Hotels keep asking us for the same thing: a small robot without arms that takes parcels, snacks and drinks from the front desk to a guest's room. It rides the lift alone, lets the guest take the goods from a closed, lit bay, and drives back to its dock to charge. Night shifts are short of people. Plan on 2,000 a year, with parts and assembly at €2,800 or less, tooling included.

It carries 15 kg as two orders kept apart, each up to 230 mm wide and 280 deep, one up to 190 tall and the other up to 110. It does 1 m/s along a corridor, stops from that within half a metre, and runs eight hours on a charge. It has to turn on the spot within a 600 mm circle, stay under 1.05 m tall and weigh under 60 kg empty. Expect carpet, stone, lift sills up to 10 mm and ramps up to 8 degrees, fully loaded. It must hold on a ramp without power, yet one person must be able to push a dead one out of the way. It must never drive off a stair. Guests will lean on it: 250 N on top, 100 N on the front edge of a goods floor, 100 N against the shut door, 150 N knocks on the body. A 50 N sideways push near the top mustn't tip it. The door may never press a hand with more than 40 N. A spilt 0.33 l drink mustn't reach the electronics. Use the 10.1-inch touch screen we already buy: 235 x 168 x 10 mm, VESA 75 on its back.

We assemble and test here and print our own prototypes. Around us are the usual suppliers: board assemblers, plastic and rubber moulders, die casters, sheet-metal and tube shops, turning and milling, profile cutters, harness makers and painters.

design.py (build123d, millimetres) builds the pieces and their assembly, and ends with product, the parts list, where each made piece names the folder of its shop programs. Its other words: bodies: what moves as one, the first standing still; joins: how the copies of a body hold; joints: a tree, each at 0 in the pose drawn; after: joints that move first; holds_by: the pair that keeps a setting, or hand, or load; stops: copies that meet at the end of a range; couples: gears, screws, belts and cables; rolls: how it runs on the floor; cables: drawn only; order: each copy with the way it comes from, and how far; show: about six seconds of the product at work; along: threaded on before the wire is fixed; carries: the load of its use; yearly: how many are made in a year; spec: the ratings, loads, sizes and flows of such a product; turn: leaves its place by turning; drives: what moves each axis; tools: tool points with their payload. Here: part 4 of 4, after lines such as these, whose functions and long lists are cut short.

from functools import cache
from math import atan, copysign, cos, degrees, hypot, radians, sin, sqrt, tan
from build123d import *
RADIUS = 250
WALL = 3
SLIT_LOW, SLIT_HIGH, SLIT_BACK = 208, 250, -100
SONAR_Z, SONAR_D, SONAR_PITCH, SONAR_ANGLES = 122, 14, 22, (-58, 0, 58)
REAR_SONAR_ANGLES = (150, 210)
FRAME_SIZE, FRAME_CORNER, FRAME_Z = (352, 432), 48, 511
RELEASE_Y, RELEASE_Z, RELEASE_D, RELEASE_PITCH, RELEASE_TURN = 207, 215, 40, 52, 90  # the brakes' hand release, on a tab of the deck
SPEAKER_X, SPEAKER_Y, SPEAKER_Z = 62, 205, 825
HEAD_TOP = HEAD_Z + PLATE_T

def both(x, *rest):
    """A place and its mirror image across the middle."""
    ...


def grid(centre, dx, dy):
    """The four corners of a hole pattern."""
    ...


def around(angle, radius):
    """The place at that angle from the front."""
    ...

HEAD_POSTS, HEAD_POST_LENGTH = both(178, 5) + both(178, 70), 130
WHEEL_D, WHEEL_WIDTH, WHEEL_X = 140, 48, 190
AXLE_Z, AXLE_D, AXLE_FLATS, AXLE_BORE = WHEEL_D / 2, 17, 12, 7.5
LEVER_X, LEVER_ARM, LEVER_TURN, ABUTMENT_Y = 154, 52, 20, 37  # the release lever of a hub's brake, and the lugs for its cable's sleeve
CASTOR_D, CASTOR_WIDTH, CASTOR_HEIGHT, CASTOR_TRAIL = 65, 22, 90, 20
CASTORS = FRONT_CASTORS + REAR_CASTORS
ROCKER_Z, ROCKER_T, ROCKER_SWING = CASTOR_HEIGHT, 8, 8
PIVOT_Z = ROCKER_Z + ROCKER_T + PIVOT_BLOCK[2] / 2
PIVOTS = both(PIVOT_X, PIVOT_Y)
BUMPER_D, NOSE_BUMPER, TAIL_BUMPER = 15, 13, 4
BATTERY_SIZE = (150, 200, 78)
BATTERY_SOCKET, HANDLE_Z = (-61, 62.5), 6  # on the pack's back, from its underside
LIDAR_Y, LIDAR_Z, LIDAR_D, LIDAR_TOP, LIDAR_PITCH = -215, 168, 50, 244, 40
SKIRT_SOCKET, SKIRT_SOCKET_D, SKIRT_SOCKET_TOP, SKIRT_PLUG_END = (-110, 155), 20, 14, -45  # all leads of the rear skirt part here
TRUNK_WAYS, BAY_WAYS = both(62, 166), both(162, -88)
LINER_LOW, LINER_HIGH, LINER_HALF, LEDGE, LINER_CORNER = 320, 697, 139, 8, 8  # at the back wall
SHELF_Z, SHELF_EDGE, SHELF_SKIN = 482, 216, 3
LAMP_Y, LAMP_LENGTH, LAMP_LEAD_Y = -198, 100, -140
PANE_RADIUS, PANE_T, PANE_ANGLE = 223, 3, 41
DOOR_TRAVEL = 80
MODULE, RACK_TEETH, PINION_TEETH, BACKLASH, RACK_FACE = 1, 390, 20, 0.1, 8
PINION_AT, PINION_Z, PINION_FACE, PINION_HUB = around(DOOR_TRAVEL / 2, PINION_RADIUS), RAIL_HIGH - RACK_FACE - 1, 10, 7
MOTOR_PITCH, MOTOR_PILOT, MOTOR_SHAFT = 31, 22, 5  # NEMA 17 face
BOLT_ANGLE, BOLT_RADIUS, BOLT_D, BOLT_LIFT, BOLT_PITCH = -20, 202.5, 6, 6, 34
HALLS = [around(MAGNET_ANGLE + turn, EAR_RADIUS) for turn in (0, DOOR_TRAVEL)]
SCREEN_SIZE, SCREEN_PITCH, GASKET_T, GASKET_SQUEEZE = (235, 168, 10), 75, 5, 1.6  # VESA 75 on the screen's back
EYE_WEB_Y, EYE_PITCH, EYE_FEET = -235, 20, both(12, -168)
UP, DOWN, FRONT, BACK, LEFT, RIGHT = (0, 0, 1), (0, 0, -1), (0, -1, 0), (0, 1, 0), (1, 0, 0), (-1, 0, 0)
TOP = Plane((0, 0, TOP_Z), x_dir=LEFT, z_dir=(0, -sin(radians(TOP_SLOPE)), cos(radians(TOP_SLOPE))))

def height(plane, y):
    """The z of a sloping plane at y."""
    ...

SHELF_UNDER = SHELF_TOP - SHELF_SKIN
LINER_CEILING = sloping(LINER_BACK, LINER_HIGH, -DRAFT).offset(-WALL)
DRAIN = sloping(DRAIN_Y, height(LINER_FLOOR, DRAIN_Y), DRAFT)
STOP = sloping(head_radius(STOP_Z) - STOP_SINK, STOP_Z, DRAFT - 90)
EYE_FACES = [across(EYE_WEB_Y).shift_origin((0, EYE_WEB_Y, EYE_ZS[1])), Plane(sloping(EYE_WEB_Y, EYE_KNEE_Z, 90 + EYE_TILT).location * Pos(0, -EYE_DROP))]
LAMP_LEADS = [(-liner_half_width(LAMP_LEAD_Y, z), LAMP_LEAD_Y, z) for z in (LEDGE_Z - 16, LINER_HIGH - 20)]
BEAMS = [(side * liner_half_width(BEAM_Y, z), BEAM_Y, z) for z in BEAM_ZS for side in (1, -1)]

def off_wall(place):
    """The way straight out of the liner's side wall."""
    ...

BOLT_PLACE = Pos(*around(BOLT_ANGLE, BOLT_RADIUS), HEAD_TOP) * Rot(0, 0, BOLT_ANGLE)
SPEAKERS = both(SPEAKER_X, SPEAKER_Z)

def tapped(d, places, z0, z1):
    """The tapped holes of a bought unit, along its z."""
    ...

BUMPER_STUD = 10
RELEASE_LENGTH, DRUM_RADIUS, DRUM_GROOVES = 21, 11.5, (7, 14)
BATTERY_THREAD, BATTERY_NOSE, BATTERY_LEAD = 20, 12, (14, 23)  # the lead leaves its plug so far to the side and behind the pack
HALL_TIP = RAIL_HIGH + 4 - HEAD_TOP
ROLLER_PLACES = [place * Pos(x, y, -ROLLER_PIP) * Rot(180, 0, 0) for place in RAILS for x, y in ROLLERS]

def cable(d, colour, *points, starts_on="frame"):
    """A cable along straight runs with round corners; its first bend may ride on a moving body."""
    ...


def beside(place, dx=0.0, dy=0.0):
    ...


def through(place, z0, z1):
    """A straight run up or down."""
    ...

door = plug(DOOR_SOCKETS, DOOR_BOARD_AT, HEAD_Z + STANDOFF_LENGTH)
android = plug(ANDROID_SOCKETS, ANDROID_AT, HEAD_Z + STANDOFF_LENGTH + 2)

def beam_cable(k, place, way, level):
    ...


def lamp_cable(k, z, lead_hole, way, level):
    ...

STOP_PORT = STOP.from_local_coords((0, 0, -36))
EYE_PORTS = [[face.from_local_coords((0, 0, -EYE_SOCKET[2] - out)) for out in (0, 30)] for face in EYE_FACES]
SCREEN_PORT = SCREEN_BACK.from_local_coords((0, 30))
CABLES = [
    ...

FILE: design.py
    cable(2.5, "grey", *through(HALLS[0], HEAD_TOP + 20, 768), *door("hall 1", 768)),
    cable(2.5, "grey", *through(HALLS[1], HEAD_TOP + 20, 782), (190, -20, 782), *door("hall 2", 782)),
    *[beam_cable(k, place, beside(BAY_WAYS[(k + 1) % 2], 4 if k % 2 else -4, 3 if k < 3 else -2), 762 if k < 3 else 770) for k, place in enumerate(BEAMS, 1)],
    lamp_cable(1, SHELF_UNDER - 1.5, LAMP_LEADS[0], beside(BAY_WAYS[1], 3, 2), 760),
    lamp_cable(2, height(LINER_CEILING, LAMP_Y) - 1.5, LAMP_LEADS[1], beside(BAY_WAYS[1], 1, -4), 767),
    # Head
    cable(3.5, "black", *door("android", 768)[::-1], *android("door board", 768)),
    cable(5, "black", SCREEN_PORT, SCREEN_PORT - TOP.z_dir * 35, (140, -30, 818), (140, 95, 800), *android("screen", 790)),  # long enough to lift the head cap by 200
    cable(3.5, "black", *EYE_PORTS[0], (-40, -100, 812), *android("camera", 812)),
    cable(3, "grey", *EYE_PORTS[1], (40, -100, 805), *android("range", 805)),
    cable(3.5, "yellow", STOP_PORT, (0, 180, STOP_PORT.Z), (-135, 120, 800), (-135, -40, 782), *door("stop", 782)),  # long enough to lift the head cap by 200
    *[cable(2.5, "red", (x, SPEAKER_Y - 20, z), (x, SPEAKER_Y - 55, z), *android(f"speaker {k}", 810)) for k, (x, z) in enumerate(SPEAKERS, 1)],
]


# ---------------------------------------------------------------- Product


def each(name, last, first=1):
    return [f"{name}-{k}" for k in range(first, last + 1)]


def put(copies, way=UP, travel=150):
    return {"put": [copies] if isinstance(copies, str) else copies, "from": way, "travel": travel}


def lay(copies, *path):
    return {"put": [copies] if isinstance(copies, str) else copies, "path": path}


def group(name, *steps):
    return {"group": name, "steps": list(steps)}


def made(folder, material, finish, **more):
    return {"folder": folder, "material": material, "finish": finish, **more}


def bought(name, finish, material, grams, **more):
    return {"bought": name, "finish": finish, "material": material, "grams": grams, **more}


def thread(male, d, pitch, start, end):
    return {"male": male, "d": d, "pitch": pitch, "from": start, "to": end}


def joined(copies, to, how):
    return [[copy, to, how] for copy in copies]


def hub_parts(k):
    return [f"Hub stator-{k}", *each("Hub bearing", 2 * k, 2 * k - 1), f"Hub brake lever-{k}", f"Hub rotor-{k}", f"Tyre-{k}"]


def wheel_module(name, k, way):
    """The pin clocks both posts before they are screwed down."""
    out, inward = (way, 0, 0), (-way, 0, 0)
    return group(
        name, put(f"Rocker-{k}"), put(f"Axle block-{2 * k - 1}", DOWN), put(hub_parts(k), DOWN, 250), put(f"Axle block-{2 * k}", DOWN),
        put(each("Clamp screw", 4 * k, 4 * k - 3), DOWN),
        group(f"{name} pivot", put(f"Pivot block-{k}"), put(f"Pivot bush-{2 * k - 1}", out, 30), put(f"Pivot bush-{2 * k}", inward, 30)),
        put(f"@{name} pivot"), put(each("Pivot block screw", 4 * k, 4 * k - 3)),
        put(each("Pivot post", 2 * k, 2 * k - 1)), put(f"Pivot pin-{k}", inward), put(f"Pin clip-{k}", UP, 20),
    )


def sonar_steps(first, angles):
    return [put(f"Ultrasonic pair-{k}", (*around(angle, -1), 0), 60) for k, angle in enumerate(angles, first)]


WHITE, BLACK_STEEL, ZINC = "#f4f5f7 paint", "black paint", "zinc steel"
STEEL, SHEET, FLAME_PROOF = "mild steel S235", "steel DC01", "ABS V0"
HUB = "servo hub motor 140 mm, 48 V 5.5 A, 8.5 N m, with rubber tyre, driver, magnetic encoder and spring-applied brake 24 V 6 W, 5 N m, with release lever"
CASTOR = "swivel castor 65 mm, polyurethane, 400 N"
RELEASE = "quarter-turn release for two Bowden cables, with detents, flush knob and an opening contact 24 V 1 A"
STEPPER = "stepper motor NEMA 17, 24 V 1.2 A, 0.4 N m, with 1000-line encoder"
SOLENOID = "solenoid bolt 24 V 6 W, spring return, 6 mm stroke"
RADIO = "radio unit 12 V 4 W with three stub antennas: Wi-Fi, 4G and 868 MHz lift link"
WHEELS = [("left", 1, 1), ("right", 2, -1)]
STANDARD = {
    "ISO7380 M3x5": ["Computer screw", "Bridge screw", "Cradle screw", "Radio screw", "Bracket screw"],
    "ISO7380 M3x6": ["Resistor screw", "Cliff screw", "Board screw", "Track screw", "Motor screw", "Motor plate screw", "Solenoid screw", "Camera screw",
                     "Speaker screw"],
    "ISO7380 M3x8": ["Lidar screw"], "ISO7380 M3x12": ["Roller screw"], "ISO7380 M3x18": ["Fan screw"], "ISO7380 M4x6": ["Screen screw", "Brake release screw"],
    "ISO7380 M4x8": ["Rear screw", "Buffer screw", "Battery stop screw"], "ISO7380 M4x10": ["Head screw", "Shell screw"], "ISO7380 M4x30": ["Liner screw"],
    "ISO7380 M5x8": ["Castor screw", "Strap screw", "Lidar bracket screw"], "ISO7380 M5x30": ["Mount screw"], "DIN6799 6": ["Pin clip"],
    "ISO4762 M5x30": ["Pivot block screw"], "ISO4762 M5x50": ["Clamp screw"], "ISO10642 M3x8": ["Hatch screw"], "ISO4026 M3x5": ["Set screw"],
    "TAPPING 2.9x13": ["Shelf screw"], "TAPPING 3.5x9.5": ["Screen bracket screw", "Frame screw"], "TAPPING 3.5x13": ["Front screw"],
    "ISO10511 M3": ["Roller nut"], "ISO4032 M3": ["Strip nut"], "ISO4035 M8x1": ["Sensor nut", "Beam sensor nut", "Socket nut"], "ISO4035 M12x1": ["Panel nut"],
    "CLINCH M3": ["Speaker nut"], "CLINCH M4": ["Cover nut", "Liner nut", "Tray nut"], "STANDOFF M3x10": ["Standoff"], "STUD M3x20": ["Strip stud"],
    "INSERT M3x5": ["Hatch insert"], "INSERT M4x8": ["Head insert", "Shell insert"], "BEARING 623": ["Roller inner ring", "Roller outer ring"],
    "MAGNET 6x3": ["Magnet"], "SWITCH rocker": ["Main switch"], "JACK 5.5x2.1": ["Charge socket"],
}

product = {
    "name": "Hotel delivery robot",
    "yearly": 2000,
    "pieces": {
        "Head cap": made("head_cap", "ABS", WHITE),
        "Front shell": made("front_shell", FLAME_PROOF, WHITE),
        "Rear shell": made("rear_shell", FLAME_PROOF, WHITE),
        "Front skirt": made("front_skirt", FLAME_PROOF, WHITE),
        "Rear skirt": made("rear_skirt", FLAME_PROOF, WHITE),
        "Service hatch": made("hatch", FLAME_PROOF, WHITE),
        "Bay frame": made("frame", "ABS", "#8e9096 paint"),
        "Sensor window": made("eye_window", "PC", "#141416 plastic"),  # smoked: it passes enough light for the camera
        "Liner": made("liner", "ABS", "#f6fffb plastic"),
        "Shelf": made("shelf", "ABS", "#f6fffb plastic"),
        "Drip tray": made("drip_tray", "ABS", "#f6fffb plastic"),
        "Sill": made("sill", "ABS", "#f6fffb plastic"),
        "Diffuser": made("diffuser", "PC", "white plastic"),
        "Door pane": made("pane", "acrylic", "clear"),
        "Lower rail": made("lower_rail", "ABS", "grey plastic"),
        "Rack rail": made("rack_rail", "ABS", "grey plastic"),
        "Track": made("track", "acetal (POM)", "black plastic"),
        "Pinion": made("pinion", "brass C360", "brass"),
        "Base plate": made("base_plate", STEEL, BLACK_STEEL),
        "Deck": made("deck", STEEL, ZINC),
        "Floor plate": made("floor_plate", STEEL, ZINC),
        "Head plate": made("head_plate", STEEL, ZINC),
        "Rocker": made("rocker", STEEL, ZINC),
        "Castor mount": made("castor_mount", STEEL, ZINC),
        "Pivot block": made("pivot_block", "aluminium 6061-T6", "aluminium"),
        "Axle block": made("axle_block", "aluminium 6061-T6", "aluminium"),
        "Pivot post": made("pivot_post", "free-cutting steel 11SMnPb30", ZINC),
        "Post": made("post", "free-cutting steel 11SMnPb30", ZINC),
        "Front upright": made("front_upright", "aluminium 6063-T6", "aluminium"),
        "Rear upright": made("rear_upright", "aluminium 6063-T6", "aluminium"),
        "Battery tray": made("battery_tray", SHEET, ZINC),
        "Battery strap": made("battery_strap", SHEET, ZINC),
        "Battery stop": made("battery_stop", STEEL, ZINC),
        "Motor plate": made("motor_plate", STEEL, ZINC),
        "Lidar bracket": made("lidar_bracket", STEEL, ZINC),
        "Bridge": made("bridge", SHEET, ZINC),
        "Cradle": made("cradle", SHEET, ZINC),
        "Back plate": made("back_plate", STEEL, ZINC),
        "Camera bracket": made("eye_bracket", SHEET, ZINC),
        "Speaker bracket": made("speaker_bracket", SHEET, ZINC),
        "Screen bracket": made("screen_bracket", SHEET, ZINC),
        "Screen gasket": made("screen_gasket", "foam", "black foam"),
        "Contact block": made("contact_block", "PC-ABS V0", "black plastic"),
        "Charge strip": made("charge_strip", "brass C260", "nickel"),
        "Power board": made("power_board", "FR4", "green"),
        "Motion board": made("motion_board", "FR4", "green"),
        "Door board": made("door_board", "FR4", "green"),
        "Hub stator": bought(HUB, "steel", "steel", 2050),
        "Hub brake lever": bought(HUB, "steel", "steel", 25),
        "Hub bearing": bought(HUB, "steel", "steel", 40),
        "Hub rotor": bought(HUB, "black paint", "aluminium", 1300),
        "Tyre": bought(HUB, "black rubber", "rubber", 320),
        "Castor plate": bought(CASTOR, ZINC, "steel", 75),
        "Castor fork": bought(CASTOR, ZINC, "steel", 95),
        "Castor wheel": bought(CASTOR, "dark grey plastic", "polyurethane", 85),
        "Mount spacer": bought("spacer 5.3 x 12 x 20", ZINC, "steel", 14),
        "Pivot bush": bought("flanged plain bearing 8 x 10 x 10, dry-running polymer, 80 MPa", "dark grey plastic", "PA6-GF30", 0.6),
        "Pivot pin": bought("clevis pin 8 h9 x 80 with head and groove, hardened and ground", "steel", "stainless steel 420", 33),
        **{piece: bought(f"rubber bumper {BUMPER_D} x {high}, 70 Shore A, with an M4 x {BUMPER_STUD} steel stud", "black rubber", "rubber", grams,
                         threads=[thread(True, 4, 0.7, (0, 0, 0), (0, 0, -BUMPER_STUD))])
           for piece, high, grams in (("Nose bumper", NOSE_BUMPER, 6), ("Tail bumper", TAIL_BUMPER, 4))},
        "Brake release": bought(RELEASE, "black plastic", "PA6-GF30", 45),
        "Brake release knob": bought(RELEASE, "red plastic", "PA6-GF30", 18),
        "Drain nipple": bought("flanged hose nipple 8 mm, for bonding", "white plastic", "ABS", 2),
        "Drain hose": bought("silicone hose 8 x 13, 615 long", "white rubber", "silicone", 60),
        "Grommet": bought("rubber grommet for a 25 mm hole", "black rubber", "rubber", 1.5),
        "Battery pad": bought("self-adhesive soft foam pad 40 x 20 x 6, 25 kPa at 25%, faced with slick PE film", "black foam", "foam", 0.5),
        "Hub cable tie": bought("cable tie 140 long on a self-adhesive foot 19 x 19", "black plastic", "PA6", 1.2),
        "Resistor lead tie": bought("cable tie 100 long on a self-adhesive foot 19 x 19", "black plastic", "PA6", 1),
        "Trunk tie": bought("cable tie 200 long on a self-adhesive foot 19 x 19", "black plastic", "PA6", 1.4),
        "Ring terminal": bought("insulated crimp ring terminal M3 for 1 mm2", "red plastic", "copper", 0.6),
        "Door buffer": bought("rubber buffer 10 x 15 with an M4 steel insert", "black rubber", "rubber", 3, threads=tapped(4, [(0, 0)], 0, 6)),
        "Battery": bought("lithium-ion battery pack 48 V 15 Ah with protection board, thermistor, touch-proof M20 socket and pull handle", "#1f6fd0 plastic", "PVC", 5000,
                          threads=[thread(True, BATTERY_THREAD, 1, *[(BATTERY_SOCKET[0], BATTERY_SIZE[1] / 2 + y, BATTERY_SOCKET[1]) for y in (0, BATTERY_NOSE)])]),
        "Battery plug": bought("keyed angled plug with coupling ring M20, 2 way, 30 A", "black plastic", "PA6", 28,
                               threads=[thread(False, BATTERY_THREAD, 1, (0, 0, 4), (0, 0, BATTERY_NOSE))]),
        "Braking resistor": bought("braking resistor 15 ohm 25 W, aluminium case HS25", "gold", "aluminium", 14),
        "Cliff sensor": bought("infrared cliff sensor 5 V 0.1 W, 40 to 300 mm", "black plastic", "ABS", 6),
        "Lidar": bought("2D lidar 270 deg, 12 V 4 W", "black plastic", "PC", 140, threads=tapped(3, grid((0, 0), LIDAR_PITCH, LIDAR_PITCH), 0, 7)),
        "Ultrasonic pair": bought("ultrasonic sensor 40 kHz, sender and receiver, 5 V 0.1 W", "black plastic", "ABS", 14),
        "Computer": bought("fanless navigation computer 24 V 20 W", "dark grey paint", "aluminium", 900),
        "Android board": bought("Android board 12 V 5 W with audio amplifier", "#1d3f8f plastic", "FR4", 110),
        "Radio": bought(RADIO, "dark grey paint", "aluminium", 230),
        "Antenna": bought(RADIO, "black plastic", "ABS", 10),
        "Fan": bought("fan 60 x 15, 12 V 1.5 W", "black plastic", "PBT", 35),
        "Door motor": bought(STEPPER, "black paint", "steel", 250, threads=tapped(3, grid((0, 0), MOTOR_PITCH, MOTOR_PITCH), 0, 5)),
        "Door motor shaft": bought(STEPPER, "steel", "steel", 65),
        "Solenoid": bought(SOLENOID, ZINC, "steel", 65),
        "Lock bolt": bought(SOLENOID, "steel", "steel", 20),
        "End sensor": bought("Hall proximity switch M8, 5 V", "nickel", "brass", 10, threads=[thread(True, 8, 1, (0, 0, 16), (0, 0, HALL_TIP))]),
        "Beam sensor": bought("through-beam sensor M8, 5 V", "black plastic", "ABS", 2, threads=[thread(True, 8, 1, (0, 0, -WALL), (0, 0, 8))]),
        "LED strip": bought("self-adhesive LED strip 24 V 2 W", "white plastic", "FR4", 5),
        "Brush seal": bought("self-adhesive brush seal 4 x 8", "grey felt", "felt", 2),
        "Door edge": bought("self-adhesive P-profile 15 x 4 with a hollow bulb, EPDM", "grey rubber", "rubber EPDM", 12),
        "Upper picture card": bought("standing picture card 256 x 177", "#e6d9a2 plastic", "PVC foam board", 77, prop=True),
        "Lower picture card": bought("standing picture card 266 x 132", "#6f9689 plastic", "PVC foam board", 67, prop=True),
        "Camera": bought("USB camera 5 V 1 W", "black plastic", "ABS", 12, threads=tapped(3, both(EYE_PITCH / 2, 0), 0, 6)),
        "Range sensor": bought("time-of-flight range sensor 5 V 0.3 W, 8 x 8 zones, 4 m", "black plastic", "ABS", 10, threads=tapped(3, both(EYE_PITCH / 2, 0), 0, 6)),
        "Speaker": bought("loudspeaker 40 mm, 4 ohm 3 W", "black paint", "steel", 50),
        "Touch screen": bought("touch screen 10.1 inch, 12 V 4 W", "#4d5154 plastic", "glass", 520,
                               threads=tapped(4, grid((0, 0), SCREEN_PITCH, SCREEN_PITCH), 0, 6)),
        "Stop button": bought("emergency stop button 22 mm, latching, two opening contacts, 24 V DC 3 A", "red plastic", "PA6", 40,
                              threads=[thread(True, 22, 1.5, (0, 0, 0), (0, 0, -14))]),
        "Stop button nut": bought("ring nut M22 x 1.5", "black plastic", "PA6", 2, threads=[thread(False, 22, 1.5, (0, 0, 0), (0, 0, 5))]),
        "Dock receiver": bought("infrared receiver M12 for the dock's beacon, 5 V 0.02 W", "black plastic", "PC", 4, threads=[thread(True, 12, 1, (0, 0, 0), (0, 0, -12))]),
        "Skirt socket": bought("keyed circular panel socket M20, 15 way, 5 A", "nickel", "zinc", 22,
                               threads=[thread(True, SKIRT_SOCKET_D, 1, (0, 0, start), (0, 0, end)) for start, end in ((0, 10), (-2, -12))]),
        "Skirt socket nut": bought("panel nut M20 x 1", "nickel", "brass", 4, threads=[thread(False, SKIRT_SOCKET_D, 1, (0, 0, 0), (0, 0, 3))]),
        "Skirt plug": bought("keyed circular plug with coupling ring M20, 15 way, 5 A", "nickel", "zinc", 35,
                             threads=[thread(False, SKIRT_SOCKET_D, 1, (0, 0, -4), (0, 0, -12))]),
        **{piece: bought("flanged button screw ISO 7380-2 M6x20", ZINC, "steel", 6, threads=[thread(True, 6, 1, (0, 0, 0), (0, 0, -20))])
           for piece in ("Base screw", "Deck screw", "Floor screw", "Head plate screw")},
        "Head standoff": bought("hexagon standoff M4 x 130, male and female", "nickel", "brass", 45,
                                threads=[*tapped(4, [(0, 0)], 0, 10), thread(True, 4, 0.7, (0, 0, HEAD_POST_LENGTH), (0, 0, HEAD_POST_LENGTH + 7))]),
        **{piece: {"bought": name} for name, pieces in STANDARD.items() for piece in pieces},
    },
    "bodies": {
        "frame": ["Base plate-1"],
        **{f"{side} rocker": [f"Rocker-{k}", f"Pivot block-{k}", *each("Pivot bush", 2 * k, 2 * k - 1), *each("Pivot block screw", 4 * k, 4 * k - 3),
                              *each("Axle block", 2 * k, 2 * k - 1), *each("Clamp screw", 4 * k, 4 * k - 3), *hub_parts(k)[:3],
                              f"Castor plate-{k}", *each("Castor screw", 4 * k, 4 * k - 3)] for side, k, _ in WHEELS},
        **{f"{side} wheel": hub_parts(k)[4:] for side, k, _ in WHEELS},
        **{f"{side} brake lever": [f"Hub brake lever-{k}"] for side, k, _ in WHEELS},
        "release knob": ["Brake release knob-1"],
        **{f"castor fork {k}": [f"Castor fork-{k}"] for k in range(1, 5)},
        **{f"castor wheel {k}": [f"Castor wheel-{k}"] for k in range(1, 5)},
        "door": ["Lower rail-1", "Door pane-1", "Door edge-1", "Rack rail-1", "Magnet-1", *each("Roller inner ring", 4), *each("Roller screw", 4), *each("Roller nut", 4)],
        **{f"roller {k}": [f"Roller outer ring-{k}"] for k in range(1, 5)},
        "pinion": ["Door motor shaft-1", "Pinion-1", "Set screw-1"],
        "bolt": ["Lock bolt-1"],
    },
    "joins": [
        *[[f"Pivot bush-{n}", f"Pivot block-{(n + 1) // 2}", "press"] for n in range(1, 5)], *[[f"Pin clip-{k}", f"Pivot pin-{k}", "snap"] for k in (1, 2)],
        ["Drain hose-1", "Drain nipple-1", "press"],  # stretched over the barb
        *joined(each("Standoff", 4) + each("Cover nut", 2), "Deck-1", "press"), *joined(each("Standoff", 8, 5), "Bridge-1", "press"),
        *joined(each("Cover nut", 4, 3), "Floor plate-1", "press"), *joined(each("Standoff", 16, 9) + each("Cover nut", 6, 5), "Head plate-1", "press"),
        *joined(each("Tray nut", 2), "Battery tray-1", "press"), *joined(each("Liner nut", 4), "Back plate-1", "press"),
        *joined(each("Speaker nut", 4), "Speaker bracket-1", "press"),
        *[[f"Strip stud-{n}", f"Charge strip-{(n + 1) // 2}", "press"] for n in range(1, 5)],  # each has a ribbed head, sunk flush in its strip
        ["Main switch-1", "Rear skirt-1", "snap"], ["Upper picture card-1", "Shelf-1", "rests"], ["Lower picture card-1", "Drip tray-1", "rests"],
        ["Drip tray-1", "Liner-1", "rests"],
        # The inserts are knurled, and melted into seats 0.4 smaller than their knurl
        *joined(each("Head insert", 4), "Head cap-1", "press"), *joined(each("Shell insert", 2), "Front shell-1", "press"),
        *joined(each("Hatch insert", 2), "Rear shell-1", "press"),
        # Silicone, which can be cut for a repair and keeps the sender's ringing out of the skirt
        *joined(each("Ultrasonic pair", 3), "Front skirt-1", "glue"), *joined(each("Ultrasonic pair", 5, 4), "Rear skirt-1", "glue"),
        # Acrylic adhesive
        *joined(["Lower rail-1", "Rack rail-1"], "Door pane-1", "glue"), ["Magnet-1", "Rack rail-1", "glue"], *joined(each("Sensor window", 2), "Head cap-1", "glue"),
        # Acrylic adhesive, in a closed bead
        *joined(["Sill-1", "Drain nipple-1"], "Liner-1", "glue"),
        # Adhesive tape
        ["Door edge-1", "Door pane-1", "glue"],
        *joined(["LED strip-1", "Diffuser-1"], "Shelf-1", "glue"), *joined(["LED strip-2", "Diffuser-2"], "Liner-1", "glue"),
        ["Screen gasket-1", "Head cap-1", "glue"], *joined(each("Brush seal", 2), "Bay frame-1", "glue"), *joined(each("Trunk tie", 2), "Back plate-1", "glue"),
        *joined(["Battery pad-1", *each("Resistor lead tie", 2)], "Battery strap-1", "glue"),
        *joined(["Battery pad-2", *each("Hub cable tie", 2)], "Battery strap-2", "glue"),
    ],
    "joints": [
        *[{"name": f"{side} suspension", "type": "hinge", "on": "frame", "moves": f"{side} rocker", "at": (*PIVOTS[k - 1], PIVOT_Z), "axis": LEFT,
           "range": [-ROCKER_SWING, ROCKER_SWING]} for side, k, _ in WHEELS],
        *[{"name": f"{side} wheel", "type": "hinge", "on": f"{side} rocker", "moves": f"{side} wheel", "at": (way * WHEEL_X, 0, AXLE_Z), "axis": LEFT}
          for side, _, way in WHEELS],
        {"name": "brake release", "type": "hinge", "on": "frame", "moves": "release knob", "at": (0, RELEASE_Y + RELEASE_LENGTH, RELEASE_Z), "axis": FRONT,
         "range": [0, RELEASE_TURN], "holds_by": ["Brake release-1", "Brake release knob-1"]},
        *[{"name": f"{side} brake lever", "type": "hinge", "on": f"{side} rocker", "moves": f"{side} brake lever", "at": (way * LEVER_X, 0, AXLE_Z), "axis": RIGHT,
           "range": [0, LEVER_TURN]} for side, _, way in WHEELS],
        *[{"name": f"castor swivel {k}", "type": "hinge", "on": body, "moves": f"castor fork {k}", "at": (x, y, CASTOR_HEIGHT - 8), "axis": UP}
          for k, ((x, y), body) in enumerate(zip(CASTORS, ("left rocker", "right rocker", "frame", "frame")), 1)],
        *[{"name": f"castor wheel {k}", "type": "hinge", "on": f"castor fork {k}", "moves": f"castor wheel {k}",
           "at": (x, y + CASTOR_TRAIL, CASTOR_D / 2), "axis": LEFT} for k, (x, y) in enumerate(CASTORS, 1)],
        {"name": "bolt", "type": "slide", "on": "frame", "moves": "bolt", "at": tuple(BOLT_PLACE.position), "axis": UP, "range": [0, BOLT_LIFT]},
        {"name": "door", "type": "hinge", "on": "frame", "moves": "door", "at": (0, 0, FRAME_Z), "axis": UP, "range": [0, DOOR_TRAVEL],
         "after": {"bolt": BOLT_LIFT}},
        *[{"name": f"roller {k}", "type": "hinge", "on": "door", "moves": f"roller {k}", "at": tuple(place.position), "axis": UP}
          for k, place in enumerate(ROLLER_PLACES, 1)],
        {"name": "pinion", "type": "hinge", "on": "frame", "moves": "pinion", "at": (*PINION_AT, HEAD_TOP), "axis": UP},
    ],
    "stops": [
        *[{"joint": f"{side} suspension", "at": at, "between": [f"Rocker-{k}", f"{end} bumper-{k}"]}
          for side, k, _ in WHEELS for end, at in (("Tail", -ROCKER_SWING), ("Nose", ROCKER_SWING))],
        *[{"joint": "bolt", "at": at, "between": ["Lock bolt-1", "Solenoid-1"]} for at in (0, BOLT_LIFT)],
        *[{"joint": "door", "at": at, "between": ["Lower rail-1", f"Door buffer-{k}"]} for k, at in ((1, 0), (2, DOOR_TRAVEL))],
    ],
    "couples": [
        {"follows": "pinion", "drive": "door", "ratio": RACK_TEETH / PINION_TEETH, "between": ["Pinion-1", "Rack rail-1"]},
        *[{"follows": f"{side} brake lever", "drive": "brake release", "ratio": LEVER_TURN / RELEASE_TURN, "cable": True} for side, _, _ in WHEELS],
    ],
    "rolls": {"along": FRONT, "wheels": [[f"{side} wheel", f"Tyre-{k}"] for side, k, _ in WHEELS]
              + [[f"castor wheel {k}", f"Castor wheel-{k}"] for k in range(1, 5)]},
    "drives": [
        *[{"joint": f"{side} wheel", "by": [f"Hub stator-{k}", f"Hub rotor-{k}"], "rated": 8.5, "peak": 25.5, "speed": 820, "brake": True} for side, k, _ in WHEELS],
        {"joint": "door", "by": ["Door motor-1", "Door motor shaft-1"], "rated": 3.3, "peak": 4.7, "speed": 40},
        {"joint": "bolt", "by": ["Solenoid-1", "Lock bolt-1"], "rated": 3, "peak": 5, "speed": 60},
    ],
    "tools": [{"on": "Liner-1", "at": (0, 0, LINER_LOW), "payload_kg": 15}],
    "carries": [{"on": ["Liner-1"], "newtons": 75}, {"on": ["Shelf-1"], "newtons": 75}],
    # Rails, all from the power board:
    #   48 V, 20 A fuse: battery (red 7 mm cable, from the plug on its back to an XT60). Charge strips and socket feed it at 54.6 V, 3 A through a 5 A fuse and diodes.
    #   48 V drive, 11 A rated and 22 A peak: through two 80 V MOSFET switches in series, after a timed precharge, to both hubs (orange, XT30).
    #   48 V logic, 4 A fuse: through the main switch to the three converters.
    #   24 V, 2.5 A: computer, wheel brakes, and by the trunk the door board and its lamps.
    #   24 V safe, 1.2 A: from the door board through the stop button; it feeds door stepper and bolt, and by the trunk holds the drive switches on.
    #   12 V, 2.5 A: lidar, radio, fan, and by trunk and door board the Android board with screen, camera, range sensor and speakers.
    #   5 V, 1 A: motion board with its sensors. The door board makes 5 V, 0.5 A for its own.
    # Drivers and inputs:
    #   Hub motors and their encoders: drivers in the hubs, CAN from the motion board (grey), each with a braking resistor (white).
    #   Wheel brakes: the power board lifts them while both drive switches are on (two cores of the grey cables); otherwise their springs hold
    #   10 N m, and the loaded robot needs 7.7 on 10 deg. For pushing by hand, the knob on the back lifts both by Bowden cables (black), needs no
    #   power and stays turned; its contact (white, to the power board) opens the drive switches as the stop button does.
    #   Stop button (yellow, to the door board): one contact cuts the door drive and the precharge at once and both drive switches after 0.7 s,
    #   the other tells the motion board to brake first. That board reads the drive rail back, and at every start it closes each switch
    #   alone, with the precharge off: the rail must stay down.
    #   Door stepper: A4988 on the door board, set to 0.8 A; its encoder (grey) reverses the door when it lags by 2 mm. Bolt and lamps: MOSFETs on the door board.
    #   End and beam sensors: door board inputs (grey). Ultrasonic and cliff sensors, dock receiver: motion board inputs (grey).
    #   Lidar, radio and Android board: Ethernet to the computer (blue). Fan: power board, always on.
    # Limits in the motion board:
    #   It drives and brakes by its inertial sensor, whatever the load: 1.5 m/s2 at most, and 0.21 g at most with the slope's pull. Loaded, that takes
    #   4.7 N m from each hub. Downhill it may still lift the rear castors: the caps on braking and speed that keep them down have to be worked out.
    #   Over floor that the range sensor has seen it does 1 m/s up to 3 deg, 0.6 up to 6 deg and 0.2 up to 10 deg, and stands within 0.7 s and 0.45 m.
    #   Over other floor it does 0.2 m/s ahead and 0.05 astern, and half of that above 6 deg. It then stands within 31 mm ahead and 6 astern, where
    #   the cliff sensors lead the wheels by 13.
    "cables": CABLES,
    "order": [
        put("Base plate-1"),
        put(each("Mount spacer", 6)), put(each("Castor mount", 2)), put(each("Mount screw", 6), DOWN), put(each("Nose bumper", 2) + each("Tail bumper", 2)),
        group("tray", put("Battery tray-1"), put(each("Tray nut", 2), FRONT, 30)), put("@tray"),
        *[step for k, tie in ((1, "Resistor lead tie"), (2, "Hub cable tie")) for step in (
            group(f"strap {k}", put(f"Battery strap-{k}"), put(f"Battery pad-{k}", DOWN), put(f"{tie}-1", LEFT), put(f"{tie}-2", RIGHT)), put(f"@strap {k}"))],
        put(each("Strap screw", 4)), put(each("Braking resistor", 2) + each("Cliff sensor", 5)), put(each("Resistor screw", 4) + each("Cliff screw", 10)),
        *[step for side, k, way in WHEELS for step in (wheel_module(f"{side} module", k, way), put(f"@{side} module", UP, 250))],
        put(each("Post", 2)), put(each("Base screw", 6), DOWN),
        *[put([f"Castor plate-{k}", f"Castor fork-{k}", f"Castor wheel-{k}"], DOWN) for k in range(1, 5)], put(each("Castor screw", 16), DOWN),
        group("lidar", put("Lidar bracket-1"), put("Lidar-1"), put(each("Lidar screw", 4), DOWN, 40)),
        put("@lidar"), put(each("Lidar bracket screw", 2)),

        group("deck", put("Deck-1"), put(each("Standoff", 4), DOWN), put(each("Cover nut", 2), FRONT, 30), put(each("Grommet", 5)), put(each("Post", 6, 3)),
              put(each("Deck screw", 10, 7), DOWN), put("Skirt socket-1", DOWN), put("Skirt socket nut-1"), put(each("Cliff sensor", 7, 6)),
              put(each("Cliff screw", 14, 11)), put(["Brake release-1", "Brake release knob-1"], BACK), put(each("Brake release screw", 2), BACK)),
        put("@deck"), put(each("Deck screw", 6)),
        put(["Power board-1", "Computer-1"]), put(each("Board screw", 4) + each("Computer screw", 4)),
        group("bridge", put("Bridge-1"), put(each("Standoff", 8, 5), DOWN), put("Motion board-1"), put(each("Board screw", 8, 5))),
        put("@bridge"), put(each("Bridge screw", 4)),
        put("Battery-1", BACK, 350), put("Battery stop-1", BACK), put(each("Battery stop screw", 2), BACK), put("Battery plug-1", BACK, 20),
        group("front skirt", put("Front skirt-1"), *sonar_steps(1, SONAR_ANGLES)),
        lay("@front skirt", (0, 0, 40), (0, -300, 0)),  # the sonars' leads plug in from above
        lay(each("Front screw", 2), (0, 30, 0), (0, 0, -100)), put(each("Front screw", 4, 3), BACK, 30),
        group("shelf", put("Shelf-1"), put("LED strip-1", DOWN), put("Diffuser-1", DOWN)),
        group("back plate", put("Back plate-1"), put(each("Liner nut", 4), BACK), put(each("Trunk tie", 2), FRONT)),
        group("bay", put("Liner-1"), put(["Sill-1", "Drain nipple-1"], DOWN, 30), lay("LED strip-2", (0, 0, -10), (0, -100, 0)), lay("Diffuser-2", (0, 0, -10), (0, -100, 0)),
              *[put(f"Beam sensor-{k}", tuple(-Vector(off_wall(place))), 30) for k, place in enumerate(BEAMS, 1)],
              *[put(f"Beam sensor nut-{k}", off_wall(place)) for k, place in enumerate(BEAMS, 1)],
              put(each("Rear upright", 2), BACK), put("@back plate", BACK), put(each("Liner screw", 4), FRONT, 420),  # the liner's back clocks the uprights
              put("@shelf", FRONT, 400), put(each("Shelf screw", 2), BACK), put(["Radio-1", *each("Antenna", 3)], BACK), put(each("Radio screw", 4), BACK)),
        group("rack", put("Rack rail-1"), put(each("Roller inner ring", 4, 3) + each("Roller outer ring", 4, 3)), put(each("Roller screw", 4, 3)),
              put(each("Roller nut", 4, 3), DOWN), put("Magnet-1")),
        group("door", put("Lower rail-1"), put(each("Roller inner ring", 2) + each("Roller outer ring", 2), DOWN), put(each("Roller screw", 2), DOWN),
              put(each("Roller nut", 2)), put("Door pane-1"), put("Door edge-1", (*around(-PANE_ANGLE - 90, 1), 0), 30), put("@rack")),
        group("head plate", put("Head plate-1"), put(each("Standoff", 16, 9), DOWN), put(each("Cover nut", 6, 5), FRONT, 30), put(each("Grommet", 11, 8)),
              put("Track-2", DOWN), put(each("Track screw", 12, 7), DOWN)),
        group("door drive", put("Motor plate-1"), put(["Door motor-1", "Door motor shaft-1"]), put(each("Motor screw", 4), DOWN), put("Pinion-1", DOWN),
              put("Set screw-1", (*around(DOOR_TRAVEL / 2 - 90, 1), 0), 10)),
        group("camera", put("Camera bracket-1"), *[put(name, tuple(face.z_dir)) for name, face in zip(("Camera-1", "Range sensor-1"), EYE_FACES)],
              *[put(each("Camera screw", 2 * k, 2 * k - 1), tuple(-face.z_dir)) for k, face in enumerate(EYE_FACES, 1)]),
        group("speakers", put("Speaker bracket-1"), put(each("Speaker nut", 4), FRONT), put(each("Speaker", 2), BACK), put(each("Speaker screw", 4), BACK)),
        group("front shell", put("Front shell-1"), put(each("Shell insert", 2), BACK), put("Bay frame-1", BACK, 300), put(each("Frame screw", 4), BACK),
              put(each("Brush seal", 2), BACK)),
        group("upper body", put("Floor plate-1"), put(each("Cover nut", 4, 3), FRONT, 30), put(each("Grommet", 7, 6)), put(["Track-1", "Fan-1", "Cradle-1"]),
              put(each("Track screw", 6) + each("Fan screw", 4) + each("Cradle screw", 4)),
              put("@bay"), put(each("Front upright", 2), UP, 500), put(each("Floor screw", 8, 5), DOWN),
              put("Drain hose-1", tuple(-DRAIN.z_dir), 60), lay("Drip tray-1", (0, 0, 12), (0, -400, 0)),
              lay("Lower picture card-1", (0, 0, 3), (0, -300, 0)), lay("Upper picture card-1", (0, 0, 8), (0, -300, 0)),
              put("@head plate"), put(each("Head plate screw", 4)),
              {**put("@door", RIGHT), "turn": {"at": (0, 0, FRAME_Z), "axis": UP, "angle": -85}},  # it runs in from the open ends of its tracks
              put(each("Door buffer", 2), UP, 100), put(each("Buffer screw", 2), DOWN, 50), put("@door drive"), put(each("Motor plate screw", 2)),
              put(["Solenoid-1", "Lock bolt-1"]), put(each("Solenoid screw", 2)), put(each("End sensor", 2)), put(each("Sensor nut", 2)),
              put("@front shell", FRONT, 300), put(each("Shell screw", 2) + each("Front screw", 6, 5), BACK, 30),
              put(["Door board-1", "Android board-1"]), put(each("Board screw", 16, 9)), put("@camera"), put("@speakers"), put(each("Bracket screw", 4))),
        put("@upper body", UP, 200), put(each("Floor screw", 2), UP, 520), put(each("Floor screw", 4, 3), UP, 40),
        group("screen", put("Touch screen-1"), put("Screen bracket-1", tuple(-TOP.z_dir)), put(each("Screen screw", 4), tuple(-TOP.z_dir))),
        group("head", put("Head cap-1"), put(each("Head insert", 4), DOWN, 200), put(each("Sensor window", 2), BACK, 30), put("Screen gasket-1", DOWN, 200),
              put("Stop button-1", tuple(STOP.z_dir), 60), put("Stop button nut-1", tuple(-STOP.z_dir), 40),
              put("@screen", DOWN, 200), put(each("Screen bracket screw", 4), DOWN, 200), put(each("Head standoff", 4), DOWN, 200)),
        put("@head", UP, 200), put(each("Head screw", 4), DOWN, 30),
        group("rear skirt", put("Rear skirt-1"), put(["Contact block-1", "Main switch-1", "Charge socket-1", "Dock receiver-1"], BACK),
              put(each("Charge strip", 2), BACK), put(each("Strip stud", 4), BACK), put(each("Strip nut", 4) + ["Panel nut-1", "Socket nut-1"], FRONT),
              put(each("Ring terminal", 2), FRONT), put(each("Strip nut", 6, 5), FRONT), *sonar_steps(4, REAR_SONAR_ANGLES)),
        put("Skirt plug-1", DOWN, 20), put("@rear skirt", BACK, 300),
        group("rear shell", put("Rear shell-1"), put(each("Hatch insert", 2), BACK)),
        put("@rear shell", BACK, 300), put(each("Rear screw", 8), BACK), put("Service hatch-1", BACK), put(each("Hatch screw", 2), BACK),
    ],
    "show": [
        {"move": {"roll": 500}, "seconds": 1.5},
        {"light": True, "move": {"bolt": BOLT_LIFT}, "seconds": 0.3},
        {"move": {"door": DOOR_TRAVEL}, "seconds": 2},
        {"move": {"door": 0}, "seconds": 2},
        {"move": {"bolt": 0}, "seconds": 0.2},
        {"move": {"roll": 400, **{f"castor swivel {k}": 180 for k in range(1, 5)}}, "seconds": 0.5},
        {"move": {"roll": 0}, "seconds": 1},
    ],
    "spec": {
        "size": [500, None, 925], "grams": 50000, "volts": 48, "run_hours": 8, "mates": [["Motor plate-1", "NEMA 17"], ["Screen bracket-1", "VESA 75"]],
        "loads": [  # a guest who leans on the top or the shelf's lip, pushes the door, or knocks a shell
            {"on": "Shelf-1", "newtons": 100, "way": DOWN, "at": (0, 1 - SHELF_EDGE, SHELF_Z)},
            {"on": "Head cap-1", "newtons": 250, "way": DOWN, "at": (0, 125, height(TOP, 125))},
            {"on": "Door pane-1", "newtons": 100, "way": BACK, "at": (0, -PANE_RADIUS - PANE_T, FRAME_Z)},
            {"on": "Front skirt-1", "newtons": 150, "way": BACK, "at": (0, -RADIUS, SONAR_Z + 40)},
            {"on": "Front shell-1", "newtons": 150, "way": BACK, "at": (0, -RADIUS, SLIT_HIGH + 15)},
            {"on": "Rear shell-1", "newtons": 150, "way": FRONT, "at": (0, RADIUS, 660)},
        ],
    },
}
